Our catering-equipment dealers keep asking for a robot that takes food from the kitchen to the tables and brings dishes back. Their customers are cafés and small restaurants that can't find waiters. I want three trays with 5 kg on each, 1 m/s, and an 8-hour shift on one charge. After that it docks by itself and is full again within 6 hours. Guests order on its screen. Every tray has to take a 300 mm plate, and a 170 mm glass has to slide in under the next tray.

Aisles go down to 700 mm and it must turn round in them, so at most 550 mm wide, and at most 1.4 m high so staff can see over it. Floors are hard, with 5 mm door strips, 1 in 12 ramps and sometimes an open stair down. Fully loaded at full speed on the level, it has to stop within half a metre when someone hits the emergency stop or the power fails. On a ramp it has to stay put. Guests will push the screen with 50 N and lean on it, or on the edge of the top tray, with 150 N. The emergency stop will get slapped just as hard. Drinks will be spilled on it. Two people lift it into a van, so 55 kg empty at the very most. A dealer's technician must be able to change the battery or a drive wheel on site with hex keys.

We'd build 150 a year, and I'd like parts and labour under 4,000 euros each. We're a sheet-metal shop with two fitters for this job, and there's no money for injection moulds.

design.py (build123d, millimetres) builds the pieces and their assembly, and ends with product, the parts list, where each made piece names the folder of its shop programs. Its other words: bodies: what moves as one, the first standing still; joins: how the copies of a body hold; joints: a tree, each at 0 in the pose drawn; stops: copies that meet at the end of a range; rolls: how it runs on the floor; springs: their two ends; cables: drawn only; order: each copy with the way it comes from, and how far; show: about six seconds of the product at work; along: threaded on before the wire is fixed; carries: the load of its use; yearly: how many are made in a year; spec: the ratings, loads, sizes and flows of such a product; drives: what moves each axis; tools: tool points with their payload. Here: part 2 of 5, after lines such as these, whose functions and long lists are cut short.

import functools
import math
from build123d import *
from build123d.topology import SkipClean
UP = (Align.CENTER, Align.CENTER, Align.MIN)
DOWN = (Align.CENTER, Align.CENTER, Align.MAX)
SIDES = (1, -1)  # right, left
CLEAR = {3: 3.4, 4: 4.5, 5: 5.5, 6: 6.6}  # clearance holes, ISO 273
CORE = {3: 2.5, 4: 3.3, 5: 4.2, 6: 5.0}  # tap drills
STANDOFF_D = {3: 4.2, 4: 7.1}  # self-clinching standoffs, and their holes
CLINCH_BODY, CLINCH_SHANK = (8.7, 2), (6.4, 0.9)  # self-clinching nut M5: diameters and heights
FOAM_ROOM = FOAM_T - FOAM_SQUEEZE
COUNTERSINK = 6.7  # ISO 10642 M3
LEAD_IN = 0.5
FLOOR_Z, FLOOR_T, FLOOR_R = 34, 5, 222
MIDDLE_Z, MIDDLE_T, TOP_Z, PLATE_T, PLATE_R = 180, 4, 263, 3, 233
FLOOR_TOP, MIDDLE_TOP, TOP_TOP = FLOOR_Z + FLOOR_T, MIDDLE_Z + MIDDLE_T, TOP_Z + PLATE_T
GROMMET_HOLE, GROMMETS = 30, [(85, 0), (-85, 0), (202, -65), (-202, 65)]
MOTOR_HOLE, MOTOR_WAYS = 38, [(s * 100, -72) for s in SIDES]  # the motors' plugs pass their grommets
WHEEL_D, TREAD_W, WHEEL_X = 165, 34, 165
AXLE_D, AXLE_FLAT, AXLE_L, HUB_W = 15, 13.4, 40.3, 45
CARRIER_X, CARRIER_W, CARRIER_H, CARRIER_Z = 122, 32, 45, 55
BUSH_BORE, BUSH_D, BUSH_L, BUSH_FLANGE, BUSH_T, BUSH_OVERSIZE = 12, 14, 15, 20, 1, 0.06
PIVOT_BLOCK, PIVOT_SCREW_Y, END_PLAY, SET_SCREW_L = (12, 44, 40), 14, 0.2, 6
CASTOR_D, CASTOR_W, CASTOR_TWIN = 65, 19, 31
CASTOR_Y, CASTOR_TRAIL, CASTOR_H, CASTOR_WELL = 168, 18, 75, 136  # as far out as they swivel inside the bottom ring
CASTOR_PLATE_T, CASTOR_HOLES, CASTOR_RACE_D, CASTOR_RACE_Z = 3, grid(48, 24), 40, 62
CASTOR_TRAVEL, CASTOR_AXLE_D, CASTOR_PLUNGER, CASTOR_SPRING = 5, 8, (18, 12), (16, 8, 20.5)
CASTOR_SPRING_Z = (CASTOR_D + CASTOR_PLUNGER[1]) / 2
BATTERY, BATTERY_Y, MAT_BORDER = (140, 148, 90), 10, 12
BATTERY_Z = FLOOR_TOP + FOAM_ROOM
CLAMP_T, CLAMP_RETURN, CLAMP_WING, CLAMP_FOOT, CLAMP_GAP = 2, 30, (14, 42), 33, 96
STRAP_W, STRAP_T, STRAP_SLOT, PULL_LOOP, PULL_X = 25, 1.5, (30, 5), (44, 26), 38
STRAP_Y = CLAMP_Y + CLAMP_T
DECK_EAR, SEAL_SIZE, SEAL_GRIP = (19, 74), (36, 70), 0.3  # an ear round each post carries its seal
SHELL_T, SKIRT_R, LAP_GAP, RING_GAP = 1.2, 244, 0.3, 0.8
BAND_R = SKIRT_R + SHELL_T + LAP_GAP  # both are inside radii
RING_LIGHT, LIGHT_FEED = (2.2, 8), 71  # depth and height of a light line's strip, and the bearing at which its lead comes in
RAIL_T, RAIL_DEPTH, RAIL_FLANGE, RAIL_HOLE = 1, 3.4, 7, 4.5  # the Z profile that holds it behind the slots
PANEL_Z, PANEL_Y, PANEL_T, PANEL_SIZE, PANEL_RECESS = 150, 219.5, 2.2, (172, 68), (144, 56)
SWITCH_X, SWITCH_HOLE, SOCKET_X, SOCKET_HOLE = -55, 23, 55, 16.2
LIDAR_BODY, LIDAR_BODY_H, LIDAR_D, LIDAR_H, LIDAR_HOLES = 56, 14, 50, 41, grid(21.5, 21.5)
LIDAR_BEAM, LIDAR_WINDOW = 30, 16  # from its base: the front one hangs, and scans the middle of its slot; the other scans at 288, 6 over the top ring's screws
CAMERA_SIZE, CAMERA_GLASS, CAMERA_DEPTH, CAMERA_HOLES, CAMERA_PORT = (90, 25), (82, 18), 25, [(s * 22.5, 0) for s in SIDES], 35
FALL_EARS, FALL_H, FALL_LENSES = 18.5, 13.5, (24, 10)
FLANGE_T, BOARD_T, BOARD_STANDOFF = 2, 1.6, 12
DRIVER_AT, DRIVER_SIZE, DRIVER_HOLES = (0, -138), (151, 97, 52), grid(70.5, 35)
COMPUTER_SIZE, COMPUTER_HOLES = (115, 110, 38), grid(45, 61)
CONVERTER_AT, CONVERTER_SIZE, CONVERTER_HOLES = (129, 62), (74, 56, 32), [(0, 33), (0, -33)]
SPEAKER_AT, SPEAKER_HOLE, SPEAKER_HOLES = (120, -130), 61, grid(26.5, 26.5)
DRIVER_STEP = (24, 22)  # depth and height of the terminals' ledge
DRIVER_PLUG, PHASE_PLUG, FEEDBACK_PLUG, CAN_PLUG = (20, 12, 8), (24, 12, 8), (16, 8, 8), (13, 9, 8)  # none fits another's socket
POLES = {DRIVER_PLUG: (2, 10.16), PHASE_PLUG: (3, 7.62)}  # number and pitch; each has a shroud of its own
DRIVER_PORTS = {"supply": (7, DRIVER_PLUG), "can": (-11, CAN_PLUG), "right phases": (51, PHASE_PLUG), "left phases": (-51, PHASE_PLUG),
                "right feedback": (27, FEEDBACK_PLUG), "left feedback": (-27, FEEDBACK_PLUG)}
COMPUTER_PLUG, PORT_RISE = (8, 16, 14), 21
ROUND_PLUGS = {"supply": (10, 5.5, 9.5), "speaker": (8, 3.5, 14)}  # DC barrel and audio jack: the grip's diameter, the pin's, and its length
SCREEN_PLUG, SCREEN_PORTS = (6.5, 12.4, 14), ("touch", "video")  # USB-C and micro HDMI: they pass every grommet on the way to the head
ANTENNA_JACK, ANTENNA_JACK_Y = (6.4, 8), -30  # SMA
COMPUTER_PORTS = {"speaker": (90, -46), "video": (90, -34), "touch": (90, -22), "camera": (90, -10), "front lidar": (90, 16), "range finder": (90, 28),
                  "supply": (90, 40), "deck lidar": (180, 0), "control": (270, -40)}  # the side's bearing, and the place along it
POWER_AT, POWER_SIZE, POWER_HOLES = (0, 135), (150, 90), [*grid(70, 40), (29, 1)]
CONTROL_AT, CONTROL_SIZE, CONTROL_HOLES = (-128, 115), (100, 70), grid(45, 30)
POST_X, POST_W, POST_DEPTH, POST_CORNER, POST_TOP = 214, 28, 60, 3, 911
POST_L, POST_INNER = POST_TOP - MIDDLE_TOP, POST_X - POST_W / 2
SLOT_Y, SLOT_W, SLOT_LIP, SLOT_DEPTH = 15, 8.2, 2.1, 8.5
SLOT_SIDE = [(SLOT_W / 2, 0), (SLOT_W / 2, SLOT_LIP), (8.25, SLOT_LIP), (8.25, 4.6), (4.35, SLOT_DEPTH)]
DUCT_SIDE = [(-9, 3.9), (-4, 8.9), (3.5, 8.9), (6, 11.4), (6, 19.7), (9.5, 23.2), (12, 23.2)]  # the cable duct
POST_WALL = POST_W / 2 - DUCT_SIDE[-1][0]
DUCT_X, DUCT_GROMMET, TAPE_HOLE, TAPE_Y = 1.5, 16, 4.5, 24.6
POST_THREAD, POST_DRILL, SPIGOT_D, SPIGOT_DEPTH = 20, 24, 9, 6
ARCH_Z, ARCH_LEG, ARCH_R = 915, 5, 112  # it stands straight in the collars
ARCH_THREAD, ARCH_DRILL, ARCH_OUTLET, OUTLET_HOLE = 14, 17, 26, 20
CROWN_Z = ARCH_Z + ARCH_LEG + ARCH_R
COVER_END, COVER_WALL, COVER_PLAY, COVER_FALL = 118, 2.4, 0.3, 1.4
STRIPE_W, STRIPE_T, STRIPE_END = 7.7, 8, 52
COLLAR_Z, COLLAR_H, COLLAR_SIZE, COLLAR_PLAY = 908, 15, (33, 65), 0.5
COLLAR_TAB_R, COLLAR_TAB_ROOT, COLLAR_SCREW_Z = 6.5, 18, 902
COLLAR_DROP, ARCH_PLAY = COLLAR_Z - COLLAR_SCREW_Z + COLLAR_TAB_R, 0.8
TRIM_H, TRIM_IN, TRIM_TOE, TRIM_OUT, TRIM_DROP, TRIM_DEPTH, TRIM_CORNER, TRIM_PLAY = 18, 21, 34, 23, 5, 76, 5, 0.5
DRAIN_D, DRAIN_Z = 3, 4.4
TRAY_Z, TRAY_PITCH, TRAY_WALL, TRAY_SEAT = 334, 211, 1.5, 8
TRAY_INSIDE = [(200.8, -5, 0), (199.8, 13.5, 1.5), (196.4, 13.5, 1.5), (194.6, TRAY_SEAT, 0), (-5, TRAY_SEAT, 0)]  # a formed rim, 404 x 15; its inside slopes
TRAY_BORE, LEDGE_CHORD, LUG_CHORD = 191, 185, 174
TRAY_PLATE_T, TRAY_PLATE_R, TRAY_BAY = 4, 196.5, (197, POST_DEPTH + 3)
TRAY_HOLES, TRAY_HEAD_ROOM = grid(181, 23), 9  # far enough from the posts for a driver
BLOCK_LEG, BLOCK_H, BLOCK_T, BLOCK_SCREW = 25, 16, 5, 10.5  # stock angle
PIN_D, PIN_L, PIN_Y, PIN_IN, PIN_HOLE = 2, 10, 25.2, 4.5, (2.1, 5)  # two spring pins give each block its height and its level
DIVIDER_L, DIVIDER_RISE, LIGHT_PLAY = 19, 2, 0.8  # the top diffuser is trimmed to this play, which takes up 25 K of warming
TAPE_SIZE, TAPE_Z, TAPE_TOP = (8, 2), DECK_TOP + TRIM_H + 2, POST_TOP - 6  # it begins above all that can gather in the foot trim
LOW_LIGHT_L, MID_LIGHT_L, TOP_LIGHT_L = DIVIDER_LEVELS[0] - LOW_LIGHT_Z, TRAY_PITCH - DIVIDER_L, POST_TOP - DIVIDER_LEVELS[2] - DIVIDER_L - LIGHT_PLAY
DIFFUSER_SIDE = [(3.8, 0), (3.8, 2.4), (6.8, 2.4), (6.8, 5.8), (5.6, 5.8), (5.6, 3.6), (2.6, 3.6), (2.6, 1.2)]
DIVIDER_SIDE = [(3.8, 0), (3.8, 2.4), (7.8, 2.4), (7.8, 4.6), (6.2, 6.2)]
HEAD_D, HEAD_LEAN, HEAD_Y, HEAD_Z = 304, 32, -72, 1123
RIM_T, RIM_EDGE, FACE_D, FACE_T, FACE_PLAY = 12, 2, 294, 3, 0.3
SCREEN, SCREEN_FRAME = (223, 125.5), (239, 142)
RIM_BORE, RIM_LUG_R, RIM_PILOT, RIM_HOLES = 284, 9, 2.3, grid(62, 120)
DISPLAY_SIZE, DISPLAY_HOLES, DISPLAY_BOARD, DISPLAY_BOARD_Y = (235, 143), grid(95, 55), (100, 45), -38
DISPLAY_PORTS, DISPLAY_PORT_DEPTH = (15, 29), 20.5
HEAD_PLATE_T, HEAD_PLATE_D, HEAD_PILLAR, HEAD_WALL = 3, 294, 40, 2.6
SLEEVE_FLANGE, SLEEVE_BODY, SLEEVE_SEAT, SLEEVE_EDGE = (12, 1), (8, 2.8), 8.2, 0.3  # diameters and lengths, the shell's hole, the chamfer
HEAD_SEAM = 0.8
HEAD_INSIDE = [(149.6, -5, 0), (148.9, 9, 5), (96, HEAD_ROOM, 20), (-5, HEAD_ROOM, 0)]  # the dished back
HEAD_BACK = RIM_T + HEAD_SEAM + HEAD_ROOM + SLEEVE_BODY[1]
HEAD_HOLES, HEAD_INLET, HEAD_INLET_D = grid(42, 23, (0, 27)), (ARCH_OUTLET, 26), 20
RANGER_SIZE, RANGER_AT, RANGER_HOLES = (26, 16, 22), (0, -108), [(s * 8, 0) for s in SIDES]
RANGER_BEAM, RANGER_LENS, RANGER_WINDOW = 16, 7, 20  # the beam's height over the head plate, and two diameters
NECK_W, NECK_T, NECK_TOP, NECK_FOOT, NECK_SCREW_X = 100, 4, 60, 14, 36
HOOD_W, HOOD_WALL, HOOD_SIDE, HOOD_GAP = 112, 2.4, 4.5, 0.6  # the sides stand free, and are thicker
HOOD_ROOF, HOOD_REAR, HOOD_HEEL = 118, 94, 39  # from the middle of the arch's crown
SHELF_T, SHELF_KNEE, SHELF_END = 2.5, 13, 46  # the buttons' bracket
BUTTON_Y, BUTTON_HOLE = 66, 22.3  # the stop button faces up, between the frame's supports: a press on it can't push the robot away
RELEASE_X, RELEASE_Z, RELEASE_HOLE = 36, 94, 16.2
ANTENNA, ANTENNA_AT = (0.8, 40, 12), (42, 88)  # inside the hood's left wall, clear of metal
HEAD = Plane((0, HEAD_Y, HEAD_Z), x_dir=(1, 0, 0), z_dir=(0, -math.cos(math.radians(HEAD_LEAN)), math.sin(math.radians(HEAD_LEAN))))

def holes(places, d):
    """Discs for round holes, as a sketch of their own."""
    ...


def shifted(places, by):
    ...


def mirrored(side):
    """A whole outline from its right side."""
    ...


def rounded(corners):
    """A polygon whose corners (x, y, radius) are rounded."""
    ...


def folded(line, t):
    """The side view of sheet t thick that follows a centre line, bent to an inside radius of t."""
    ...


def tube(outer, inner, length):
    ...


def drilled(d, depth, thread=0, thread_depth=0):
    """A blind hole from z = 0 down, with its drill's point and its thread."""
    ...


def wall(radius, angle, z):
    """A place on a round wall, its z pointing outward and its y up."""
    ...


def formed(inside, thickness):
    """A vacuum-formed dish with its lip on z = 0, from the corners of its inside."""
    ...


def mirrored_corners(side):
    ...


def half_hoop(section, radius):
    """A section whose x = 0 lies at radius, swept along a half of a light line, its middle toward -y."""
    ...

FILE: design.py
def foot_trim(side):
    """Covers the post's way through the deck; its origin is on the post's axis, on the deck."""
    heel = DECK_EAR[0] + TRIM_PLAY
    outline = [(-TRIM_TOE, 0), (heel, 0), (heel, -TRIM_DROP), (TRIM_OUT, -TRIM_DROP), (TRIM_OUT, TRIM_H), (-TRIM_IN, TRIM_H), (-TRIM_TOE, 1)]
    with BuildPart() as trim:
        with BuildSketch(Plane.XZ):
            Polygon(*outline, align=None)
        extrude(amount=TRIM_DEPTH / 2, both=True)
        fillet(trim.edges().filter_by(Axis.Z).group_by(Axis.X)[-1], TRIM_CORNER)
        chamfer([e for e in trim.edges().group_by(Axis.Z)[-1] if e.center().X > -TRIM_IN + 1], 1.5)
        with BuildSketch():
            with Locations((0, -side * TRIM_PLAY)):  # it bears on the post behind its screw
                RectangleRounded(POST_W + 2 * TRIM_PLAY, POST_DEPTH + 2 * TRIM_PLAY, POST_CORNER)
        extrude(amount=TRIM_H, mode=Mode.SUBTRACT)
        with BuildSketch():  # the seal's seat
            RectangleRounded(SEAL_SIZE[0] + 2 * TRIM_PLAY, SEAL_SIZE[1] + 2 * TRIM_PLAY, POST_CORNER)
        extrude(amount=FOAM_ROOM, mode=Mode.SUBTRACT)
        with Locations(at(0, -side * POST_DEPTH / 2, DRAIN_Z, (-1, 0, 0))):  # what runs down the post drains onto the deck
            Cylinder(DRAIN_D / 2, TRIM_TOE, align=UP, mode=Mode.SUBTRACT)
        with Locations(Location((0, side * TRIM_DEPTH / 2, TRIM_H / 2), (90, 0, 0))):  # the screw at the rear
            Cylinder(CLEAR[5] / 2, 20, mode=Mode.SUBTRACT)
    return trim.part


def make_right_foot_trim():
    return foot_trim(1)


def make_left_foot_trim():
    return foot_trim(-1)


# ---------------------------------------------------------------- posts, arch, trays

@functools.cache
def profile():
    """The section of posts and arch; +x is the closed, outer side."""
    with BuildSketch() as section:
        RectangleRounded(POST_W, POST_DEPTH, POST_CORNER)
        with Locations(Location((0, -POST_DEPTH / 2), 0), Location((0, POST_DEPTH / 2), 180), *[Location((-POST_W / 2, s * SLOT_Y), -90) for s in SIDES]):
            Polygon(*mirrored(SLOT_SIDE), align=None, mode=Mode.SUBTRACT)
        Polygon(*[(x, -y) for x, y in DUCT_SIDE], *reversed(DUCT_SIDE), align=None, mode=Mode.SUBTRACT)
        with GridLocations(0, 2 * SLOT_Y, 1, 2):
            Circle(CORE[5] / 2, mode=Mode.SUBTRACT)
    return section.sketch


def make_post():
    with BuildPart() as post:
        extrude(profile(), amount=POST_L)
        with Locations(*[Location((0, s * SLOT_Y, 0), (180, 0, 0)) for s in SIDES]):
            add(drilled(CORE[6], POST_DRILL, 6, POST_THREAD), mode=Mode.SUBTRACT)
        with Locations(*[(0, s * SLOT_Y, POST_L) for s in SIDES]):  # room for the heads of the arch's screws
            add(drilled(SPIGOT_D, SPIGOT_DEPTH), mode=Mode.SUBTRACT)
        with Locations(Location((-POST_W / 2, 0, COLLAR_SCREW_Z - MIDDLE_TOP), (0, -90, 0))):
            Cylinder(2.5, 9, align=DOWN, mode=Mode.SUBTRACT)
        with Locations(*[Location(place, (0, -90, 0)) for place in POST_PINS]):
            add(drilled(*PIN_HOLE), mode=Mode.SUBTRACT)
    return post.part


def make_arch():
    centre, crown = POST_X - ARCH_R, ARCH_LEG + ARCH_R
    with BuildPart() as bend:
        extrude(Pos(POST_X, 0) * profile(), amount=ARCH_LEG, dir=(0, 0, 1))
        revolve(Pos(POST_X, 0, ARCH_LEG) * profile(), Axis((centre, 0, ARCH_LEG), (0, -1, 0)), 90)
        extrude(Pos(centre, 0, crown) * Rot(0, -90, 0) * profile(), amount=centre, dir=(-1, 0, 0))
        with Locations(*[Location((POST_X, s * SLOT_Y, 0), (180, 0, 0)) for s in SIDES]):
            add(drilled(CORE[5], ARCH_DRILL, 5, ARCH_THREAD), mode=Mode.SUBTRACT)
        with Locations((ARCH_OUTLET, 0, crown + POST_W / 2)):  # cables leave for the head
            Cylinder(OUTLET_HOLE / 2, 4, align=DOWN, mode=Mode.SUBTRACT)
        mirror(about=Plane.YZ)
    return bend.part


def make_arch_strip():
    """Fills the arch's front slot from the collar to the neck; its origin is the centre of the bend."""
    with BuildPart() as strip:
        with BuildSketch():
            Circle(ARCH_R + STRIPE_W / 2)
            Circle(ARCH_R - STRIPE_W / 2, mode=Mode.SUBTRACT)
            Rectangle(2 * ARCH_R, 2 * ARCH_R, align=(Align.MIN, Align.MIN), mode=Mode.INTERSECT)
            with Locations((0, ARCH_R)):
                Rectangle(POST_X - ARCH_R - STRIPE_END, STRIPE_W, align=(Align.MAX, Align.CENTER))
            with Locations((ARCH_R, 0)):
                Rectangle(STRIPE_W, ARCH_LEG, align=(Align.CENTER, Align.MAX))
        extrude(amount=STRIPE_T)
    return strip.part


def make_crown_cover():
    """Clads the arch from below, beside the neck; its origin is the middle of the arch's crown."""
    start, floor, top = HOOD_W / 2 + HOOD_GAP, -POST_W / 2, POST_W / 2 - POST_CORNER
    half = POST_DEPTH / 2 + COVER_PLAY
    with BuildPart() as cover:
        with BuildSketch(Plane.YZ.offset(start)):
            add(rounded(mirrored_corners([(half + COVER_WALL, top, 0), (half + COVER_WALL, floor - COVER_WALL, COVER_WALL)])))
        extrude(amount=COVER_END - start)
        with BuildSketch(Plane.XZ):  # its floor falls away where the bend begins
            Polygon((start, floor), (POST_X - ARCH_R, floor), (COVER_END, floor - COVER_FALL), (COVER_END, top), (start, top), align=None)
        extrude(amount=half, both=True, mode=Mode.SUBTRACT)
    return cover.part


def collar_side():
    """The collar seen from its side: a band with a lobe under it."""
    depth = COLLAR_SIZE[1]
    return rounded(mirrored_corners([(depth / 2, COLLAR_H, 0), (depth / 2, 0, 0), (COLLAR_TAB_ROOT, 0, 6), (6, -COLLAR_DROP, COLLAR_TAB_R)]))


def post_seat():
    """The collar's pocket for the post, with play on all but the inner side."""
    return Pos(COLLAR_PLAY / 2, 0) * RectangleRounded(POST_W + COLLAR_PLAY, POST_DEPTH + 2 * COLLAR_PLAY, POST_CORNER + 0.2, mode=Mode.PRIVATE)


def make_collar():
    """Screwed under the arch's end; it stands on the post, and its inner lobe is screwed against it."""
    side = collar_side()
    with BuildPart() as collar:
        with BuildSketch(Plane.XY.offset(-COLLAR_H)):
            RectangleRounded(*COLLAR_SIZE, POST_CORNER)
        extrude(amount=2 * COLLAR_H)
        extrude(Plane.YZ * side, amount=COLLAR_SIZE[0], both=True, mode=Mode.INTERSECT)
        with BuildSketch(Plane.XY.offset(POST_TOP - COLLAR_Z)):
            add(post_seat())
        extrude(amount=-2 * COLLAR_H, mode=Mode.SUBTRACT)
        with BuildSketch(Plane.XY.offset(ARCH_Z - COLLAR_Z)):
            RectangleRounded(POST_W + 2 * ARCH_PLAY, POST_DEPTH + 2 * ARCH_PLAY, POST_CORNER + ARCH_PLAY)
        extrude(amount=COLLAR_H, mode=Mode.SUBTRACT)
        with GridLocations(0, 2 * SLOT_Y, 1, 2):
            Hole(CLEAR[5] / 2)
        with Locations((DUCT_X, 0)):
            Hole(DUCT_GROMMET / 2)
        with Locations(Location((-POST_W / 2, 0, COLLAR_SCREW_Z - COLLAR_Z), (0, 90, 0))):
            Cylinder(CLEAR[5] / 2, 8, mode=Mode.SUBTRACT)
    return collar.part


def slot_strip(side, length):
    """A length that slides down a post's front slot, its face on y = 0."""
    with BuildPart() as strip:
        with BuildSketch():
            Polygon(*mirrored(side), align=None)
        extrude(amount=length)
    return strip.part


def make_low_diffuser():
    return slot_strip(DIFFUSER_SIDE, LOW_LIGHT_L)


def make_middle_diffuser():
    return slot_strip(DIFFUSER_SIDE, MID_LIGHT_L)


def make_top_diffuser():
    return slot_strip(DIFFUSER_SIDE, TOP_LIGHT_L)


def make_light_divider():
    return slot_strip(DIVIDER_SIDE, DIVIDER_L)


def tray_opening():
    """Inside the rim: four ledges that lie on the plate, and a lug at each post."""
    with BuildSketch() as opening:
        Circle(TRAY_BORE)
        Rectangle(2 * LEDGE_CHORD, 2 * LEDGE_CHORD, rotation=45, mode=Mode.INTERSECT)
        Rectangle(2 * LUG_CHORD, 3 * TRAY_BORE, mode=Mode.INTERSECT)
        fillet(opening.vertices(), 12)
    return opening.sketch


def tray_bays():
    """Room for the posts and the blocks."""
    return [Pos(s * (TRAY_BAY[0] + 10), 0) * RectangleRounded(20, TRAY_BAY[1], 3, mode=Mode.PRIVATE) for s in SIDES]


def make_tray_ring():
    with BuildPart() as ring:
        add(formed(TRAY_INSIDE, TRAY_WALL))
        with BuildSketch():
            add([tray_opening(), *tray_bays()])
            add(holes(TRAY_HOLES, TRAY_HEAD_ROOM))  # the screws bear on the plate
        extrude(amount=30, mode=Mode.SUBTRACT)
    return ring.part


def make_tray_plate():
    with BuildPart() as plate:
        with BuildSketch():
            Circle(TRAY_PLATE_R)
            add(holes(TRAY_HOLES, CLEAR[4]), mode=Mode.SUBTRACT)
        extrude(amount=TRAY_PLATE_T)
    return plate.part


def make_tray_block():
    """Its origin is in the middle of its heel; the tray lies on the leg along x."""
    x, y = TRAY_HOLES[0]
    with BuildPart() as block:
        with BuildSketch(Plane.XZ):
            Rectangle(BLOCK_LEG, BLOCK_T, align=(Align.MIN, Align.MIN))
            Rectangle(BLOCK_T, BLOCK_H, align=(Align.MIN, Align.MIN))
        extrude(amount=POST_DEPTH / 2, both=True)
        with Locations(*[(POST_INNER - x, s * y) for s in SIDES]):
            Hole(2)
        for across, d in ((SLOT_Y, CLEAR[5]), (PIN_Y, PIN_D)):
            with Locations(*[Location((0, s * across, BLOCK_SCREW), (0, 90, 0)) for s in SIDES]):
                Hole(d / 2)
    return block.part


# ---------------------------------------------------------------- head

def rim_opening():
    with BuildSketch() as opening:
        Circle(RIM_BORE / 2)
        add(holes(RIM_HOLES, 2 * RIM_LUG_R), mode=Mode.SUBTRACT)
        fillet([v for v in opening.vertices() if abs(v.Y) > 50 and abs(math.hypot(v.X, v.Y) - RIM_BORE / 2) < 0.01], 4)
    return opening.sketch


def make_head_rim():
    """Its front lies on z = 0."""
    with BuildPart() as rim:
        Cylinder(HEAD_D / 2, RIM_T, align=DOWN)
        fillet(rim.edges().filter_by(GeomType.CIRCLE).sort_by(Axis.Z)[-1], RIM_EDGE)
        Cylinder(FACE_D / 2 + FACE_PLAY, FACE_T, align=DOWN, mode=Mode.SUBTRACT)
        extrude(rim_opening(), amount=-RIM_T, mode=Mode.SUBTRACT)
        with Locations(*RIM_HOLES):
            Hole(RIM_PILOT / 2)
    return rim.part


def make_face_disc():
    with BuildPart() as face:
        with BuildSketch():
            Circle(FACE_D / 2)
            RectangleRounded(SCREEN_FRAME[0] + 2 * FACE_PLAY, SCREEN_FRAME[1] + 2 * FACE_PLAY, 2, mode=Mode.SUBTRACT)
        extrude(amount=FACE_T)
    return face.part


def make_head_plate():
    """Carries the display and the rim, on four pillars."""
    with BuildPart() as plate:
        with BuildSketch():
            Circle(HEAD_PLATE_D / 2)
            with Locations((0, DISPLAY_BOARD_Y)):
                RectangleRounded(DISPLAY_BOARD[0] + 4, DISPLAY_BOARD[1] + 4, 3, mode=Mode.SUBTRACT)
            add(holes([(0, 102), (100, 0), (-100, 0)], 60), mode=Mode.SUBTRACT)
            add(holes(RIM_HOLES + DISPLAY_HOLES + shifted(RANGER_HOLES, RANGER_AT), CLEAR[3]), mode=Mode.SUBTRACT)
            add(holes(HEAD_HOLES, CLEAR[4]), mode=Mode.SUBTRACT)
        extrude(amount=HEAD_PLATE_T)
    return plate.part


def ranger_window():
    """Where the range finder's beam crosses the middle of the shell's dished wall; z is square to the wall."""
    (r0, z0, _), (r1, z1, _) = HEAD_INSIDE[1:3]
    slope, z = math.atan2(z1 - z0, r0 - r1), HEAD_PLATE_T + RANGER_BEAM - HEAD_SEAM
    return at(0, (z - z0) / math.tan(slope) - r0 - HEAD_WALL / 2 / math.sin(slope), z, (0, -math.sin(slope), math.cos(slope)))


def make_head_shell():
    """Drawn with its back upward, so that x runs against the head's."""
    with BuildPart() as shell:
        add(formed(HEAD_INSIDE, HEAD_WALL))
        with Locations(*HEAD_HOLES):
            Hole(SLEEVE_SEAT / 2)
        with Locations((-HEAD_INLET[0], HEAD_INLET[1])):
            Hole(HEAD_INLET_D / 2)
        with Locations(ranger_window()):
            Cylinder(RANGER_WINDOW / 2, 2 * HEAD_WALL, mode=Mode.SUBTRACT)
    return shell.part


def make_head_sleeve():
    """Longer than the shell is thick, so that a screw clamps pillar and bracket through metal only; its flange is bonded inside the shell, on z = 0."""
    with BuildPart() as sleeve:
        Cylinder(SLEEVE_BODY[0] / 2, SLEEVE_BODY[1], align=UP)
        chamfer(sleeve.edges().sort_by(Axis.Z)[-1], SLEEVE_EDGE)
        Cylinder(SLEEVE_FLANGE[0] / 2, SLEEVE_FLANGE[1], align=DOWN)
        Hole(CLEAR[4] / 2)
    return sleeve.part


def behind_head(up, depth):
    """y and z, from the arch's crown, of a point on the head's middle plane."""
    point = HEAD.from_local_coords((0, up, -depth))
    return point.Y, point.Z - CROWN_Z


def head_meets(y, depth):
    """Where the plane at that depth behind the face crosses the upright plane at y."""
    y0, z0 = behind_head(0, depth)
    return y, z0 + (y - y0) / math.tan(math.radians(HEAD_LEAN))


def make_head_bracket():
    """Its origin is the middle of the arch's crown."""
    y, depth = -(POST_DEPTH + NECK_T) / 2, HEAD_BACK + NECK_T / 2
    back = Pos(0, 0, -CROWN_Z) * HEAD.location * Pos(0, 0, -depth)
    with BuildPart() as bracket:
        with BuildSketch(Plane.YZ):
            add(folded([(y, -NECK_FOOT), head_meets(y, depth), behind_head(NECK_TOP, depth)], NECK_T))
        extrude(amount=NECK_W / 2, both=True)
        with BuildSketch(back):
            add(holes(HEAD_HOLES, CLEAR[4]))
            add(holes([HEAD_INLET], HEAD_INLET_D))
        extrude(amount=NECK_T, both=True, mode=Mode.SUBTRACT)
        with Locations(*[Location((s * NECK_SCREW_X, y, 0), (90, 0, 0)) for s in SIDES]):
            Cylinder(CLEAR[5] / 2, 2 * NECK_T, mode=Mode.SUBTRACT)
    return bracket.part


def make_button_bracket():
    """Takes a blow on the stop button down to the arch, inside the hood; its origin is the middle of the arch's crown."""
    t = SHELF_T
    foot, rear, top = (POST_DEPTH + t) / 2, HOOD_REAR - HOOD_WALL - t / 2, HOOD_ROOF - HOOD_WALL - t / 2
    with BuildPart() as bracket:
        with BuildSketch(Plane.YZ):
            add(folded([(foot, -NECK_FOOT), (foot, SHELF_KNEE), (rear, SHELF_KNEE + rear - foot), (rear, top), (SHELF_END, top)], t))
        extrude(amount=NECK_W / 2, both=True)
        with Locations(*[at(s * NECK_SCREW_X, foot, 0, (0, 1, 0)) for s in SIDES]):
            Cylinder(CLEAR[5] / 2, 2 * t, mode=Mode.SUBTRACT)
        with Locations((0, BUTTON_Y, top)):
            Cylinder(BUTTON_HOLE / 2, 2 * t, mode=Mode.SUBTRACT)
        with Locations(at(RELEASE_X, rear, RELEASE_Z, (0, 1, 0))):
            Cylinder(RELEASE_HOLE / 2, 2 * t, mode=Mode.SUBTRACT)
    return bracket.part


def make_neck_hood():
    """Covers both brackets, the cables and the antenna; the two buttons hold it on their bracket. Its origin is the middle of the arch's crown."""
    side, seat, depth = POST_DEPTH / 2, POST_W / 2 + HOOD_GAP, HEAD_BACK + HOOD_GAP
    y0, z0 = behind_head(0, depth)
    ridge = y0 + (HOOD_ROOF - z0) * math.tan(math.radians(HEAD_LEAN))
    inner_rear, ceiling, inner_heel = HOOD_REAR - HOOD_WALL, HOOD_ROOF - HOOD_WALL, HOOD_HEEL - HOOD_WALL * math.sqrt(2)
    with BuildPart() as hood:
        with BuildSketch(Plane.YZ):  # its underside rises at 45 degrees
            add(rounded([(-side, seat, 0), (HOOD_HEEL, seat, 0), (HOOD_REAR, seat + HOOD_REAR - HOOD_HEEL, 6), (HOOD_REAR, HOOD_ROOF, 3), (ridge, HOOD_ROOF, 0), (*head_meets(-side, depth), 0)]))
        extrude(amount=HOOD_W / 2, both=True)
        with BuildSketch(Plane.YZ):
            Polygon((-2 * side, seat), (inner_heel, seat), (inner_rear, seat + inner_rear - inner_heel), (inner_rear, ceiling), (-2 * side, ceiling), align=None)
        extrude(amount=HOOD_W / 2 - HOOD_SIDE, both=True, mode=Mode.SUBTRACT)
        with Locations((0, BUTTON_Y, HOOD_ROOF)):
            Cylinder(BUTTON_HOLE / 2, HOOD_WALL, align=DOWN, mode=Mode.SUBTRACT)
        with Locations(at(RELEASE_X, HOOD_REAR, RELEASE_Z, (0, 1, 0))):
            Cylinder(RELEASE_HOLE / 2, HOOD_WALL, align=DOWN, mode=Mode.SUBTRACT)
    return hood.part


# ---------------------------------------------------------------- boards

def board(size, mounting):
    with BuildPart() as pcb:
        with BuildSketch():
            RectangleRounded(*size, 3)
            add(holes(mounting, 3.2), mode=Mode.SUBTRACT)
        extrude(amount=BOARD_T)
    return pcb.part


def make_power_board():
    return board(POWER_SIZE, POWER_HOLES)


def make_control_board():
    return board(CONTROL_SIZE, CONTROL_HOLES)


# ---------------------------------------------------------------- bought units

HUB_R, HUB_BORE, HUB_BEARING, BRAKE_R = 62, 54, 35, 35


def make_hub_motor_stator():
    """Axle, two sealed bearings, the wound core and the brake's magnet inside it; z = 0 is the middle of the tread, and the flat faces +x."""
    shoulder = CARRIER_X + CARRIER_W / 2 - WHEEL_X
    with BuildPart() as stator:
        with Locations((0, 0, shoulder + 4 - AXLE_L)):
            Cylinder(AXLE_D / 2, AXLE_L, align=UP)
        chamfer(stator.edges().filter_by(GeomType.CIRCLE).sort_by(Axis.Z)[0], LEAD_IN)
        with Locations((AXLE_FLAT - AXLE_D / 2, 0, 0)):
            Box(5, AXLE_D, 200, align=(Align.MIN, Align.CENTER, Align.CENTER), mode=Mode.SUBTRACT)
        with Locations((0, 0, shoulder)):
            Cylinder(11, 4, align=UP)
            Cylinder(8.5, 20 - shoulder, align=UP)
        with Locations((0, 0, -16), (0, 0, 16)):
            Cylinder(HUB_BEARING / 2, 10)
        with BuildSketch():
            Circle(HUB_BORE - 0.5)
            with PolarLocations(HUB_BORE - 6, 27):
                Rectangle(14, 3, mode=Mode.SUBTRACT)
        extrude(amount=10, both=True)
        with Locations((0, 0, -6)):
            add(tube(2 * BRAKE_R + 4, 2 * BRAKE_R, 16), mode=Mode.SUBTRACT)
        with Locations((0, 0, 7.7)):  # room for the friction disc
            add(tube(2 * BRAKE_R + 2, 17, 3), mode=Mode.SUBTRACT)
    return stator.part


def make_hub_motor_rotor():
    half = HUB_W / 2
    with BuildPart() as rotor:
        with BuildSketch(Plane.XZ):
            Polygon((9, -half), (28, -half), (34, 3 - half), (HUB_R, 3 - half), (HUB_R, half - 3), (34, half - 3), (28, half), (0, half), (0, 21.1),
                    (HUB_BEARING / 2 + 0.03, 21.1), (HUB_BEARING / 2 + 0.03, 11), (24, 11), (28, 16), (HUB_BORE, 16), (HUB_BORE, -16), (28, -16), (24, -11),
                    (HUB_BEARING / 2 + 0.03, -11), (HUB_BEARING / 2 + 0.03, -21.1), (9, -21.1), align=None)
        revolve(axis=Axis.Z)
        with Locations((0, 0, 8)):  # the brake's friction disc
            add(tube(2 * BRAKE_R, HUB_BEARING + 3, 3))
        with Locations((0, 0, half - 3), (0, 0, 3 - half)):  # the covers' screws
            with PolarLocations(HUB_R - 4, 6):
                Cylinder(2.5, 3, mode=Mode.SUBTRACT)
    return rotor.part


def make_hub_motor_tyre():
    with BuildPart() as tyre:
        Cylinder(WHEEL_D / 2, TREAD_W)
        fillet(tyre.edges().filter_by(GeomType.CIRCLE), 3)
        Hole(HUB_R)
        with Locations((0, 0, -7), (0, 0, 5)):  # tread grooves
            add(tube(WHEEL_D + 2, WHEEL_D - 3, 2), mode=Mode.SUBTRACT)
    return tyre.part

def make_castor_plate():
    """The castor's plate, fork and axle have their origin on the floor, under the pivot."""
    with BuildPart() as plate:
        with BuildSketch(Plane.XY.offset(CASTOR_H)):
            RectangleRounded(2 * CASTOR_HOLES[0][0] + 14, 2 * CASTOR_HOLES[0][1] + 14, 6)
            add(holes(CASTOR_HOLES, CLEAR[5]), mode=Mode.SUBTRACT)
        extrude(amount=-CASTOR_PLATE_T)
        with Locations((0, 0, CASTOR_RACE_Z)):  # the race lies between the wheels
            Cylinder(CASTOR_RACE_D / 2, CASTOR_H - CASTOR_RACE_Z, align=UP)
            Cylinder(10.03, 8, align=UP, mode=Mode.SUBTRACT)
    return plate.part


def make_castor_fork():
    axle, rear = CASTOR_D / 2, CASTOR_TRAIL + CASTOR_PLUNGER[0] / 2 + 4
    with BuildPart() as fork:
        with BuildSketch(Plane.YZ):
            add(rounded([(-18, CASTOR_RACE_Z, 0), (-18, 50, 6), (CASTOR_TRAIL - 10, axle - 12, 8), (rear, axle - 12, 6), (rear, CASTOR_RACE_Z, 3)]))
        extrude(amount=CASTOR_TWIN - CASTOR_W / 2 - 0.3, both=True)
        with Locations((0, 0, CASTOR_RACE_Z)):
            Cylinder(10, 7.9, align=UP)
        with Locations((0, CASTOR_TRAIL, CASTOR_SPRING_Z + CASTOR_SPRING[2])):  # the plunger's bore
            Cylinder(CASTOR_PLUNGER[0] / 2 + 0.04, CASTOR_SPRING[2] + CASTOR_PLUNGER[1], align=DOWN, mode=Mode.SUBTRACT)
        with BuildSketch(Plane.YZ):
            with Locations((CASTOR_TRAIL, axle + CASTOR_TRAVEL / 2)):
                SlotCenterToCenter(CASTOR_TRAVEL, CASTOR_AXLE_D + 0.08, rotation=90)
        extrude(amount=CASTOR_TWIN, both=True, mode=Mode.SUBTRACT)
    return fork.part


def make_castor_axle():
    half = CASTOR_TWIN + CASTOR_W / 2
    with BuildPart() as axle:
        with Locations((0, CASTOR_TRAIL, CASTOR_D / 2)):
            Cylinder(CASTOR_PLUNGER[0] / 2, CASTOR_PLUNGER[1])
            Cylinder(CASTOR_AXLE_D / 2, 2 * half, rotation=(0, 90, 0))
            with GridLocations(2 * (half - 1), 0, 2, 1):
                Cylinder(7, 2, rotation=(0, 90, 0))
    return axle.part


def make_castor_wheel():
    with BuildPart() as wheel:
        Cylinder(CASTOR_D / 2, CASTOR_W)
        fillet(wheel.edges().filter_by(GeomType.CIRCLE), 1.5)
        Hole(CASTOR_AXLE_D / 2 + 0.03)
        with Locations(*[(0, 0, s * CASTOR_W / 2) for s in SIDES]):
            Cylinder(CASTOR_D / 2 - 10, 4.4, mode=Mode.SUBTRACT)
    return wheel.part


def make_bush():
    with BuildPart() as bush:
        with Locations((0, 0, BUSH_T - BUSH_L)):
            Cylinder((BUSH_D + BUSH_OVERSIZE) / 2, BUSH_L, align=UP)
        chamfer(bush.edges().filter_by(GeomType.CIRCLE).sort_by(Axis.Z)[0], LEAD_IN)
        Cylinder(BUSH_FLANGE / 2, BUSH_T, align=UP)
        Hole(BUSH_BORE / 2)
    return bush.part


def make_battery():
    with BuildPart() as pack:
        Box(*BATTERY, align=UP)
        fillet(pack.edges(), 4)
    return pack.part


def make_battery_loop():
    """A loop of webbing on the pack's rear end, which lies on y = 0."""
    with BuildPart() as loop:
        with BuildSketch(Plane.YZ):
            with Locations((PULL_LOOP[0] / 2, 0)):
                RectangleRounded(*PULL_LOOP, 6)
                RectangleRounded(PULL_LOOP[0] - 2 * STRAP_T, PULL_LOOP[1] - 2 * STRAP_T, 6 - STRAP_T, mode=Mode.SUBTRACT)
        extrude(amount=STRAP_W / 2, both=True)
    return loop.part


def make_battery_strap():
    """As it lies, drawn tight round the pack and the floor plate; its origin is on the floor, under the pack's middle."""
    inside = rounded(mirrored_corners([(STRAP_Y, FLOOR_Z, 0.1), (STRAP_Y, FLOOR_TOP + CLAMP_WING[1], 0), (BATTERY[1] / 2, BATTERY_Z + BATTERY[2] - 4, 0),
                                       (BATTERY[1] / 2, BATTERY_Z + BATTERY[2], 3.9)]))
    with BuildPart() as strap:
        with BuildSketch(Plane.YZ):
            add(inside)
            offset(amount=STRAP_T)
            add(inside, mode=Mode.SUBTRACT)
        extrude(amount=STRAP_W / 2, both=True)
    return strap.part


def make_lidar():
    with BuildPart() as lidar:
        with BuildSketch():
            RectangleRounded(LIDAR_BODY, LIDAR_BODY, 8)
        extrude(amount=LIDAR_BODY_H)
        Cylinder(LIDAR_D / 2, LIDAR_H, align=UP)
        fillet(lidar.edges().group_by(Axis.Z)[-1], 2)
        with Locations((0, 0, LIDAR_BEAM - LIDAR_WINDOW / 2)):
            add(tube(LIDAR_D + 2, LIDAR_D - 0.6, LIDAR_WINDOW), mode=Mode.SUBTRACT)
        with Locations(*LIDAR_HOLES):
            Cylinder(1.5, 8, align=UP, mode=Mode.SUBTRACT)
    return lidar.part


def make_camera():
    with BuildPart() as camera:
        with BuildSketch():
            SlotOverall(*CAMERA_SIZE)
        extrude(amount=CAMERA_DEPTH)
        with BuildSketch(Plane.XY.offset(CAMERA_DEPTH)):
            SlotOverall(*CAMERA_GLASS)
        extrude(amount=-1.5, mode=Mode.SUBTRACT)
        with Locations(*CAMERA_HOLES):
            Cylinder(1.5, 5, align=UP, mode=Mode.SUBTRACT)
    return camera.part


def make_camera_glass():
    with BuildPart() as glass:
        with BuildSketch():
            SlotOverall(*CAMERA_GLASS)
        extrude(amount=1.5)
        with Locations(*[(x, 0, 1.5) for x in (-31, -12, 17, 31)]):  # imagers, projector and colour camera
            Cylinder(4, 0.8, mode=Mode.SUBTRACT)
    return glass.part


def make_fall_sensor():
    """It looks toward -z."""
    with BuildPart() as sensor:
        with BuildSketch():
            SlotOverall(2 * FALL_EARS + 7.5, 7.5)
            add(holes([(s * FALL_EARS, 0) for s in SIDES], 3.2), mode=Mode.SUBTRACT)
        extrude(amount=1.5)
        Box(29.5, 13, FALL_H, align=UP)
        with GridLocations(14, 0, 2, 1):
            Cylinder(3.5, 2, align=DOWN)
    return sensor.part


def make_range_finder():
    """It looks toward +y."""
    with BuildPart() as ranger:
        with BuildSketch():
            RectangleRounded(*RANGER_SIZE[:2], 2)
        extrude(amount=RANGER_SIZE[2])
        with Locations(at(0, RANGER_SIZE[1] / 2, RANGER_BEAM, (0, 1, 0))):
            Cylinder(RANGER_LENS / 2, 2, align=UP)
        with Locations(*RANGER_HOLES):
            Cylinder(1.5, 7, align=UP, mode=Mode.SUBTRACT)
    return ranger.part


def finned_case(size, flange, mounting, fins):
    """A case with cooling fins on a mounting flange."""
    with BuildPart() as case:
        with BuildSketch():
            RectangleRounded(*flange, 3)
            add(holes(mounting, CLEAR[4]), mode=Mode.SUBTRACT)
        extrude(amount=FLANGE_T)
        Box(*size, align=UP)
        with Locations((0, 0, size[2])):
            with GridLocations((size[0] - 8) / fins, 0, fins, 1):
                Box(4, size[1], 7, align=DOWN, mode=Mode.SUBTRACT)
    return case.part


def tongue(size, oversize=0):
    """The part of a plug that its socket takes; a cut corner keys each shroud."""
    poles, pitch = POLES.get(size, (1, size[0] - 1))
    with BuildPart() as blade:
        with BuildSketch(mode=Mode.PRIVATE) as shroud:
            Rectangle(pitch - 2 + oversize, size[1] - 4 + oversize)
            chamfer(shroud.vertices().group_by(Axis.X)[0].sort_by(Axis.Y)[0], 1.5)
        with BuildSketch():
            with GridLocations(pitch, 0, poles, 1):
                add(shroud.sketch)
        extrude(amount=-8)
    return blade.part


def plug(size, corner=1.5):
    with BuildPart() as body:
        with BuildSketch():
            RectangleRounded(*size[:2], corner)
        extrude(amount=size[2])
        add(tongue(size, 0.04))
        chamfer(body.edges().group_by(Axis.Z)[0], LEAD_IN)
    return body.part


def make_driver_plug():
    return plug(DRIVER_PLUG)


def make_phase_plug():
    return plug(PHASE_PLUG)


def make_feedback_plug():
    return plug(FEEDBACK_PLUG)


def make_can_plug():
    return plug(CAN_PLUG)


def make_screen_plug():
    return plug(SCREEN_PLUG, 3)


def make_computer_plug():
    return plug(COMPUTER_PLUG)


def round_plug(grip, pin, length):
    with BuildPart() as body:
        Cylinder(grip / 2, COMPUTER_PLUG[2], align=UP)
        Cylinder(pin / 2 + 0.02, length, align=DOWN)
        chamfer(body.edges().group_by(Axis.Z)[0], LEAD_IN)
    return body.part


def make_barrel_plug():
    return round_plug(*ROUND_PLUGS["supply"])


def make_jack_plug():
    return round_plug(*ROUND_PLUGS["speaker"])


def driver_socket(name):
    """On the ledge at the front, where a hand reaches it with the band off."""
    return Pos(DRIVER_PORTS[name][0], (DRIVER_STEP[0] - DRIVER_SIZE[1]) / 2, DRIVER_STEP[1])


def computer_socket(name):
    side, along = COMPUTER_PORTS[name]
    return wall(COMPUTER_SIZE[side == 180] / 2, side, PORT_RISE) * Pos(along, 0, 0)


def make_motor_driver():
    length, depth, height = DRIVER_SIZE
    with BuildPart() as driver:
        add(finned_case((length - 22, depth, height), (length, depth), DRIVER_HOLES, 14))
        with Locations((0, -depth / 2, DRIVER_STEP[1])):
            Box(length, DRIVER_STEP[0], height, align=(Align.CENTER, Align.MIN, Align.MIN), mode=Mode.SUBTRACT)
        for name, (_, size) in DRIVER_PORTS.items():
            with Locations(driver_socket(name)):
                add(tongue(size), mode=Mode.SUBTRACT)
    return driver.part


def make_computer():
    with BuildPart() as computer:
        add(finned_case(COMPUTER_SIZE, (COMPUTER_SIZE[0], COMPUTER_SIZE[1] + 24), COMPUTER_HOLES, 13))
        for name in COMPUTER_PORTS:
            with Locations(computer_socket(name)):
                if name in ROUND_PLUGS:
                    Cylinder(ROUND_PLUGS[name][1] / 2, ROUND_PLUGS[name][2], align=DOWN, mode=Mode.SUBTRACT)
                else:
                    add(tongue(SCREEN_PLUG if name in SCREEN_PORTS else COMPUTER_PLUG), mode=Mode.SUBTRACT)
        with Locations(at(-COMPUTER_SIZE[0] / 2, ANTENNA_JACK_Y, PORT_RISE, (-1, 0, 0))):
            Cylinder(ANTENNA_JACK[0] / 2, ANTENNA_JACK[1], align=UP)
    return computer.part


def make_antenna():
    with BuildPart() as antenna:
        Box(*ANTENNA, align=(Align.MIN, Align.CENTER, Align.CENTER))
    return antenna.part


def make_converter():
    return finned_case(CONVERTER_SIZE, (CONVERTER_SIZE[0], CONVERTER_SIZE[1] + 20), CONVERTER_HOLES, 8)


def grommet(hole, flange, bore, panel=MIDDLE_T):
    """Its smaller lip is pushed through the panel, which lies on z = 0."""
    with BuildPart() as ring:
        with Locations((0, 0, -1.5)):
            Cylinder(min(flange, hole + 2) / 2, panel + 3, align=UP)
        with Locations((0, 0, panel)):
            Cylinder(flange / 2, 1.5, align=UP)
        fillet([*ring.edges().group_by(Axis.Z)[0], *ring.edges().group_by(Axis.Z)[-1]], 0.6)
        add(tube(flange + 2, hole, panel), mode=Mode.SUBTRACT)
        Hole(bore / 2)
    return ring.part


def make_grommet():
    return grommet(GROMMET_HOLE, 35, 24)


def make_motor_grommet():
    return grommet(MOTOR_HOLE, 43, 32)


def make_duct_grommet():
    return grommet(DUCT_GROMMET, 17.5, 13.5)


def make_arch_grommet():
    return grommet(OUTLET_HOLE, 22.5, 15.5, POST_WALL)


def make_tape_grommet():
    return grommet(TAPE_HOLE, 6, 2.6)


def ring_light(radius):
    """Its back lies on the rail, and its face looks out through the slots."""
    return half_hoop(Pos(RAIL_T - RAIL_DEPTH, 0) * Rectangle(*RING_LIGHT, align=(Align.MIN, Align.CENTER)), radius)


def make_lower_light():
    return ring_light(SKIRT_R)


def make_upper_light():
    return ring_light(BAND_R)


def make_light_tape():
    with BuildPart() as tape:
        Box(*TAPE_SIZE, TAPE_TOP - TAPE_Z, align=(Align.CENTER, Align.MAX, Align.MIN))
    return tape.part


def display_sockets():
    """On the upper edge of its board."""
    return [Pos(x, DISPLAY_BOARD_Y + DISPLAY_BOARD[1] / 2, -DISPLAY_PORT_DEPTH) * Rot(-90, 0, 90) for x in DISPLAY_PORTS]


def make_display():
    """The glass stands in the face's window, with its front on z = 0."""
    with BuildPart() as display:
        with BuildSketch():
            RectangleRounded(*SCREEN, 1)
        extrude(amount=-FACE_T)
        with Locations((0, 0, -FACE_T - 0.2)):
            Box(*DISPLAY_SIZE, 5.8, align=DOWN)
        Box(SCREEN[0] - 4, SCREEN[1] - 4, 4, align=DOWN)
        with Locations((0, 0, -RIM_T)):
            with Locations(*DISPLAY_HOLES):
                Cylinder(4, 4, align=UP)
                Cylinder(1.5, 5.5, align=UP, mode=Mode.SUBTRACT)
            with Locations((0, DISPLAY_BOARD_Y, 4)):
                Box(*DISPLAY_BOARD, 18, align=DOWN)
        with Locations(*display_sockets()):
            add(tongue(SCREEN_PLUG), mode=Mode.SUBTRACT)
    return display.part


def make_display_frame():
    with BuildPart() as frame:
        with BuildSketch():
            RectangleRounded(*SCREEN_FRAME, 2)
            RectangleRounded(*SCREEN, 1, mode=Mode.SUBTRACT)
        extrude(amount=-FACE_T)
    return frame.part


def hexagon(flats, height, bore):
    with BuildPart() as nut:
        with BuildSketch():
            RegularPolygon(flats / 2, 6, major_radius=False)
            if bore:
                Circle(bore / 2, mode=Mode.SUBTRACT)
        extrude(amount=height)
    return nut.part


def make_lock_nut():
    with BuildPart() as nut:
        add(hexagon(8, 4.7, 0))
        Cylinder(3.7, 6.2, align=UP)
        fillet(nut.edges().group_by(Axis.Z)[-1], 0.6)
        Hole(2.5)
    return nut.part


def make_clinch_nut():
    with BuildPart() as nut:
        Cylinder(CLINCH_BODY[0] / 2, CLINCH_BODY[1], align=UP)
        Cylinder(CLINCH_SHANK[0] / 2, CLINCH_SHANK[1], align=DOWN)
        Hole(2.5)
    return nut.part


def standoff(name):
    """A self-clinching standoff such as "STANDOFF M4x8"; the sheet's far face lies on z = 0."""
    m, length = map(int, name.split()[1].lstrip("M").split("x"))
    return tube(STANDOFF_D[m], m, length)


def make_hammer_nut():
    """For slot 8 of series 30: its shoulders bear under the lips at z = 0, and the slot runs along x."""
    with BuildPart() as nut:
        with BuildSketch(Plane.YZ):
            Polygon(*mirrored([(6.2, -4.2), (8, -2.4), (8, 0)]), align=None)
        extrude(amount=3.9, both=True)
        with BuildSketch() as plan:
            Rectangle(7.8, 16)
            fillet([v for v in plan.vertices() if v.X * v.Y > 0], 3.5)  # two round corners let it turn one way
        extrude(amount=-4.2, mode=Mode.INTERSECT)
        with BuildSketch() as neck:
            Rectangle(7.8, 7.8)
            fillet([v for v in neck.vertices() if v.X * v.Y > 0], 3.5)
        extrude(amount=1.6)
        with GridLocations(0, 7, 1, 2):  # the legs of its spring stand on the slot's floor, and keep it where it is put
            with Locations((0, 0, -4.2)):
                Box(3, 0.4, SLOT_DEPTH - SLOT_LIP - 4.2, align=DOWN)
        Hole(2.5)
    return nut.part


def make_spring_pin():
    with BuildPart() as pin:
        Cylinder(PIN_D / 2, PIN_L, align=DOWN)
        chamfer(pin.edges().filter_by(GeomType.CIRCLE), 0.2)
        Hole(PIN_D / 2 - 0.4)
        Box(0.25, PIN_D, PIN_L, align=(Align.CENTER, Align.MAX, Align.MAX), mode=Mode.SUBTRACT)
    return pin.part


TERMINAL_T, TERMINAL_BARREL, TERMINAL_L = 0.75, 3.3, 9


def make_ring_terminal():
    """Its barrel points along x."""
    with BuildPart() as terminal:
        with BuildSketch():
            Circle(2.85)
            Rectangle(4.8, 2.8, align=(Align.MIN, Align.CENTER))
            Circle(1.6, mode=Mode.SUBTRACT)
        extrude(amount=TERMINAL_T)
        with BuildSketch(Plane.YZ.offset(TERMINAL_L)):
            with Locations((0, TERMINAL_BARREL / 2)):
                Circle(TERMINAL_BARREL / 2)
                Circle(TERMINAL_BARREL / 2 - TERMINAL_T, mode=Mode.SUBTRACT)
        extrude(amount=-4.8)
    return terminal.part


def make_set_screw():
    with BuildPart() as part:
        Cylinder(2.5, SET_SCREW_L, align=DOWN)
        chamfer(part.edges().group_by(Axis.Z)[0], 0.6)
        with BuildSketch():
            RegularPolygon(1.25, 6, major_radius=False)
        extrude(amount=-2.3, mode=Mode.SUBTRACT)
    return part.part


def make_countersunk_screw():
    """ISO 10642 M3 x 8; its head's face lies on z = 0."""
    with BuildPart() as part:
        Cylinder(1.5, 8, align=DOWN)
        chamfer(part.edges().group_by(Axis.Z)[0], 0.3)
        Cone(1.5, COUNTERSINK / 2, COUNTERSINK / 2 - 1.5, align=DOWN)
        with BuildSketch():
            RegularPolygon(1, 6, major_radius=False)
        extrude(amount=-1.3, mode=Mode.SUBTRACT)
    return part.part


def make_insert():
    with BuildPart() as insert:
        Cylinder(2, 4, align=DOWN)
        Hole(1.5)
    return insert.part


BUTTON_HEADS = {3: (5.7, 1.65, 2), 4: (7.6, 2.2, 2.5), 5: (9.5, 2.75, 3), 6: (10.5, 3.3, 4)}  # ISO 7380: diameter, height, key
CAP_HEADS = {5: (8.5, 5, 4), 6: (10, 6, 5)}  # ISO 4762


def screw(name):
    """A screw such as "ISO7380 M4x8"; its head bears on z = 0."""
    standard, size = name.split()
    m, length = map(float, size.lstrip("M").split("x"))
    d, height, key = (5.5, 2.4, 2) if standard == "TAPPING" else (CAP_HEADS if standard == "ISO4762" else BUTTON_HEADS)[m]
    with BuildPart() as part:
        with BuildSketch(Plane.XZ):
            with BuildLine():
                if standard == "ISO4762":
                    Polyline((d / 2, 0), (d / 2, 0.9 * height), (0.45 * d, height), (0, height))
                else:
                    Line((d / 2, 0), (d / 2, 0.15 * height))
                    ThreePointArc((d / 2, 0.15 * height), (0.39 * d, 0.65 * height), (0.22 * d, height))
                    Line((0.22 * d, height), (0, height))
                Polyline((0, height), (0, -length), (0.4 * m, -length), (m / 2, 0.1 * m - length), (m / 2, 0), (d / 2, 0))
            make_face()
        revolve(axis=Axis.Z)
        with BuildSketch(Plane.XY.offset(height)):
            RegularPolygon(key / 2, 6, major_radius=False)
        extrude(amount=-0.6 * height, mode=Mode.SUBTRACT)
    return part.part


# ---------------------------------------------------------------- catalogue units

# Loudspeaker: its flange's back lies on z = 0, and it sounds toward +z
SPEAKER_FRAME_W = 66  # frame's width, both ways
SPEAKER_FRAME_DEEP = 33  # depth behind the flange
SPEAKER_FRAME_CUT = SPEAKER_HOLE  # cut-out
SPEAKER_FRAME_PITCH = 2 * SPEAKER_HOLES[0][0]  # between the screw holes, both ways
SPEAKER_FRAME_HOLE = 3.6  # screw hole
SPEAKER_FRAME_TRAY = 19  # basket depth
SPEAKER_FRAME_MAG = 45  # magnet diameter
SPEAKER_FRAME_MAG_T = 8  # magnet thickness
SPEAKER_FRAME_MAG_ID = 22  # magnet's hole
SPEAKER_FRAME_PLATE = 3  # thickness of each steel plate at the magnet


def make_speaker_frame_frame():
    a, b = SPEAKER_FRAME_CUT / 2 - 1.5, min(SPEAKER_FRAME_MAG / 2 + 3, SPEAKER_FRAME_CUT / 2 - 2)
    with BuildPart() as frame:
        with BuildSketch(Plane.XZ):  # 0.8 mm sheet, pressed to a bowl
            with BuildLine():
                Polyline((0, -SPEAKER_FRAME_TRAY), (b, -SPEAKER_FRAME_TRAY), (a + 0.9, 0), (a + 0.9, 0.8), (a, 0.8), (b - 0.9, -SPEAKER_FRAME_TRAY + 0.8), (0, -SPEAKER_FRAME_TRAY + 0.8), close=True)
            make_face()
        revolve(axis=Axis.Z)
        with PolarLocations((a + b) / 2, 4):
            with Locations((0, 0, -SPEAKER_FRAME_TRAY * 0.48)):
                Box(12, SPEAKER_FRAME_CUT * 0.42, SPEAKER_FRAME_TRAY * 0.5, mode=Mode.SUBTRACT)  # windows behind the cone
        with BuildSketch():
            with BuildSketch(mode=Mode.PRIVATE) as rounds:
                Circle(SPEAKER_FRAME_W / 2)
                with GridLocations(SPEAKER_FRAME_PITCH, SPEAKER_FRAME_PITCH, 2, 2):
                    Circle(SPEAKER_FRAME_HOLE)
            make_hull(rounds.sketch.edges())
            Circle(a, mode=Mode.SUBTRACT)
            with GridLocations(SPEAKER_FRAME_PITCH, SPEAKER_FRAME_PITCH, 2, 2):
                Circle(SPEAKER_FRAME_HOLE / 2, mode=Mode.SUBTRACT)
        extrude(amount=0.8)
        with Locations((0, 0, -SPEAKER_FRAME_TRAY), (0, 0, -SPEAKER_FRAME_TRAY - SPEAKER_FRAME_PLATE - SPEAKER_FRAME_MAG_T)):
            Cylinder(SPEAKER_FRAME_MAG / 2 - 1, SPEAKER_FRAME_PLATE, align=(Align.CENTER, Align.CENTER, Align.MAX))
        with Locations((0, 0, -SPEAKER_FRAME_TRAY)):
            Cylinder(SPEAKER_FRAME_MAG_ID / 2 - 2, SPEAKER_FRAME_DEEP - SPEAKER_FRAME_TRAY, align=(Align.CENTER, Align.CENTER, Align.MAX))  # the pole
    return frame.part


def make_speaker_frame_magnet():
    with BuildPart() as magnet:
        with Locations((0, 0, -SPEAKER_FRAME_TRAY - SPEAKER_FRAME_PLATE)):
            Cylinder(SPEAKER_FRAME_MAG / 2, SPEAKER_FRAME_MAG_T, align=(Align.CENTER, Align.CENTER, Align.MAX))
            Cylinder(SPEAKER_FRAME_MAG_ID / 2, SPEAKER_FRAME_MAG_T, align=(Align.CENTER, Align.CENTER, Align.MAX), mode=Mode.SUBTRACT)
        chamfer(magnet.edges().filter_by(GeomType.CIRCLE), 0.5)
    return magnet.part


def make_speaker_frame_cone():
    a, c, low, roll = SPEAKER_FRAME_CUT / 2 - 1.5, SPEAKER_FRAME_MAG_ID / 2 - 1.4, -SPEAKER_FRAME_TRAY + 2.5, 0.08 * SPEAKER_FRAME_W
    with BuildPart() as cone:
        with BuildSketch(Plane.XZ):  # edge, half-round roll, cone and dust cap: one curve drawn twice, 0.4 mm apart
            with BuildLine():
                for z in (0.8, 1.2):
                    Line((a + 1.5, z), (a - 0.5, z))
                    ThreePointArc((a - 0.5, z), (a - 0.5 - roll / 2, z + 0.35 * roll), (a - 0.5 - roll, z))
                    Line((a - 0.5 - roll, z), (c, low + z))
                    ThreePointArc((c, low + z), (c / 2, low + z + 0.26 * c), (0, low + z + 0.35 * c))
                Line((a + 1.5, 0.8), (a + 1.5, 1.2))
                Line((0, low + 0.35 * c + 0.8), (0, low + 0.35 * c + 1.2))
            make_face()
        revolve(axis=Axis.Z)
        with BuildSketch(Plane.XY.offset(0.8)):  # the card ring that holds the edge down
            Circle(SPEAKER_FRAME_W / 2 - 0.5)
            Circle(a + 0.5, mode=Mode.SUBTRACT)
            with GridLocations(SPEAKER_FRAME_PITCH, SPEAKER_FRAME_PITCH, 2, 2):
                Circle(SPEAKER_FRAME_HOLE, mode=Mode.SUBTRACT)
        extrude(amount=1.2)
    return cone.part


def make_speaker_frame_terminals():
    inner = SPEAKER_FRAME_MAG / 2 - 0.9
    long = min(SPEAKER_FRAME_CUT / 2 - 0.8, SPEAKER_FRAME_MAG / 2 + 8) - inner  # so that the tags pass the cut-out
    with BuildPart() as terminals:
        with Locations((0, -inner, -SPEAKER_FRAME_TRAY)):
            Box(10, 2.8, 1, align=(Align.CENTER, Align.MAX, Align.MAX))  # fibre board under the bowl's floor
        with Locations((-3, -inner, -SPEAKER_FRAME_TRAY - 1), (3, -inner, -SPEAKER_FRAME_TRAY - 1)):
            Box(2.4, long, 0.5, align=(Align.CENTER, Align.MAX, Align.MAX))
    return terminals.part


# Main switch: the panel's front lies on z = 0
ROUND_ROCKER_SWITCH_HOLE = SWITCH_HOLE  # hole in the panel
ROUND_ROCKER_SWITCH_BEZEL = 26  # bezel's diameter
ROUND_ROCKER_SWITCH_LIP = 2.2  # bezel's height above the panel
ROUND_ROCKER_SWITCH_PANEL_MAX = 2.5  # thickest panel
ROUND_ROCKER_SWITCH_DEPTH = 17  # body behind the panel's front, without terminals
ROUND_ROCKER_SWITCH_BALL = 19.2  # rocker's diameter
ROUND_ROCKER_SWITCH_TIP = 10  # rocker's tilt to either side
ROUND_ROCKER_SWITCH_TABS = [(0, -3.5), (0, 3.5)]  # terminals' places
ROUND_ROCKER_SWITCH_TAB = 6.3  # terminals' width
ROUND_ROCKER_SWITCH_TAB_T = 0.8  # terminals' thickness
ROUND_ROCKER_SWITCH_TAB_L = 8  # terminals' length


def make_round_rocker_switch_body():
    r, down = ROUND_ROCKER_SWITCH_HOLE / 2 - 0.15, (Align.CENTER, Align.CENTER, Align.MAX)
    with BuildPart() as body:
        Cylinder(ROUND_ROCKER_SWITCH_BEZEL / 2, ROUND_ROCKER_SWITCH_LIP, align=(Align.CENTER, Align.CENTER, Align.MIN))
        fillet(body.edges().group_by(Axis.Z)[-1], ROUND_ROCKER_SWITCH_LIP / 2)
        Cylinder(r, ROUND_ROCKER_SWITCH_DEPTH, align=down)
        with BuildSketch(Plane.XZ):
            for s in (-1, 1):
                with BuildLine():
                    Polyline((s * (r - 1), -PANEL_T), (s * (r + 0.15), -PANEL_T), (s * (r + 0.9), -ROUND_ROCKER_SWITCH_PANEL_MAX - 0.4), (s * (r - 0.2), -ROUND_ROCKER_SWITCH_DEPTH + 1), (s * (r - 1), -ROUND_ROCKER_SWITCH_DEPTH + 1), close=True)
                make_face()
        extrude(amount=2.5, both=True)  # sprung wings, drawn as they grip the back edge of the rear panel's hole
        Sphere(ROUND_ROCKER_SWITCH_BALL / 2 + 0.2, mode=Mode.SUBTRACT)  # the seat that the rocker tips in
        with Locations(*[(x, y, 0.5 - ROUND_ROCKER_SWITCH_DEPTH) for x, y in ROUND_ROCKER_SWITCH_TABS]):
            Box(ROUND_ROCKER_SWITCH_TAB, ROUND_ROCKER_SWITCH_TAB_T, ROUND_ROCKER_SWITCH_TAB_L + 0.5, align=down)
        with Locations(*[Location((x, y, 3 - ROUND_ROCKER_SWITCH_DEPTH - ROUND_ROCKER_SWITCH_TAB_L), (90, 0, 0)) for x, y in ROUND_ROCKER_SWITCH_TABS]):
            Cylinder(ROUND_ROCKER_SWITCH_TAB / 6, 2, mode=Mode.SUBTRACT)
    return body.part


def make_round_rocker_switch_rocker():
    r, up = ROUND_ROCKER_SWITCH_BALL / 2, ROUND_ROCKER_SWITCH_LIP - 0.2
    with BuildPart() as rocker:
        with Locations(Location((0, 0, 0), (ROUND_ROCKER_SWITCH_TIP, 0, 0))):
            Sphere(r)  # a ball cut to a rocker, so that it tips in its seat without a gap
            with Locations((0, 0, -r / 2)):
                Box(2 * r, 2 * r, r, align=(Align.CENTER, Align.CENTER, Align.MAX), mode=Mode.SUBTRACT)
            for side, align in ((1, Align.MIN), (-1, Align.MAX)):
                with Locations(Location((0, 0, up), (side * ROUND_ROCKER_SWITCH_TIP, 0, 0))):
                    Box(3 * r, 3 * r, 2 * r, align=(Align.CENTER, align, Align.MIN), mode=Mode.SUBTRACT)
            with Locations(Location((0, 0, up), (ROUND_ROCKER_SWITCH_TIP, 0, 0))):
                with Locations((0, r / 2, 0)):
                    Box(r / 12, r / 3, 0.4, mode=Mode.SUBTRACT)  # I
            with Locations(Location((0, 0, up), (-ROUND_ROCKER_SWITCH_TIP, 0, 0))):
                with Locations((0, -r / 2, 0)):
                    Torus(r / 6, r / 24, mode=Mode.SUBTRACT)  # O
    return rocker.part


# Charging socket, GX16: the panel's back lies on z = 0
CIRCULAR_GX_RING = 3  # pins on the circle
CIRCULAR_GX_MID = 0  # pins in the middle, 0 or 1
CIRCULAR_GX_PC = 7.6  # pins' circle
CIRCULAR_GX_PIND = 2  # pin diameter
CIRCULAR_GX_THREAD = 16  # thread, pitch 1 mm
CIRCULAR_GX_FRONT = 11.5  # from the panel's back to the front end
CIRCULAR_GX_FLANGE = 19  # flange diameter
CIRCULAR_GX_FT = 2.5  # flange thickness
CIRCULAR_GX_REAR = 16  # diameter behind the flange
CIRCULAR_GX_BACK = 7.5  # from the panel's back to the insert's end
CIRCULAR_GX_CUP = 4.5  # length of the solder cups
CIRCULAR_GX_L = 23.5  # length overall
CIRCULAR_GX_INSIDE = 13.2  # bore for the plug
CIRCULAR_GX_NUT = 18  # nut across flats
CIRCULAR_GX_NUTT = 2  # nut thickness
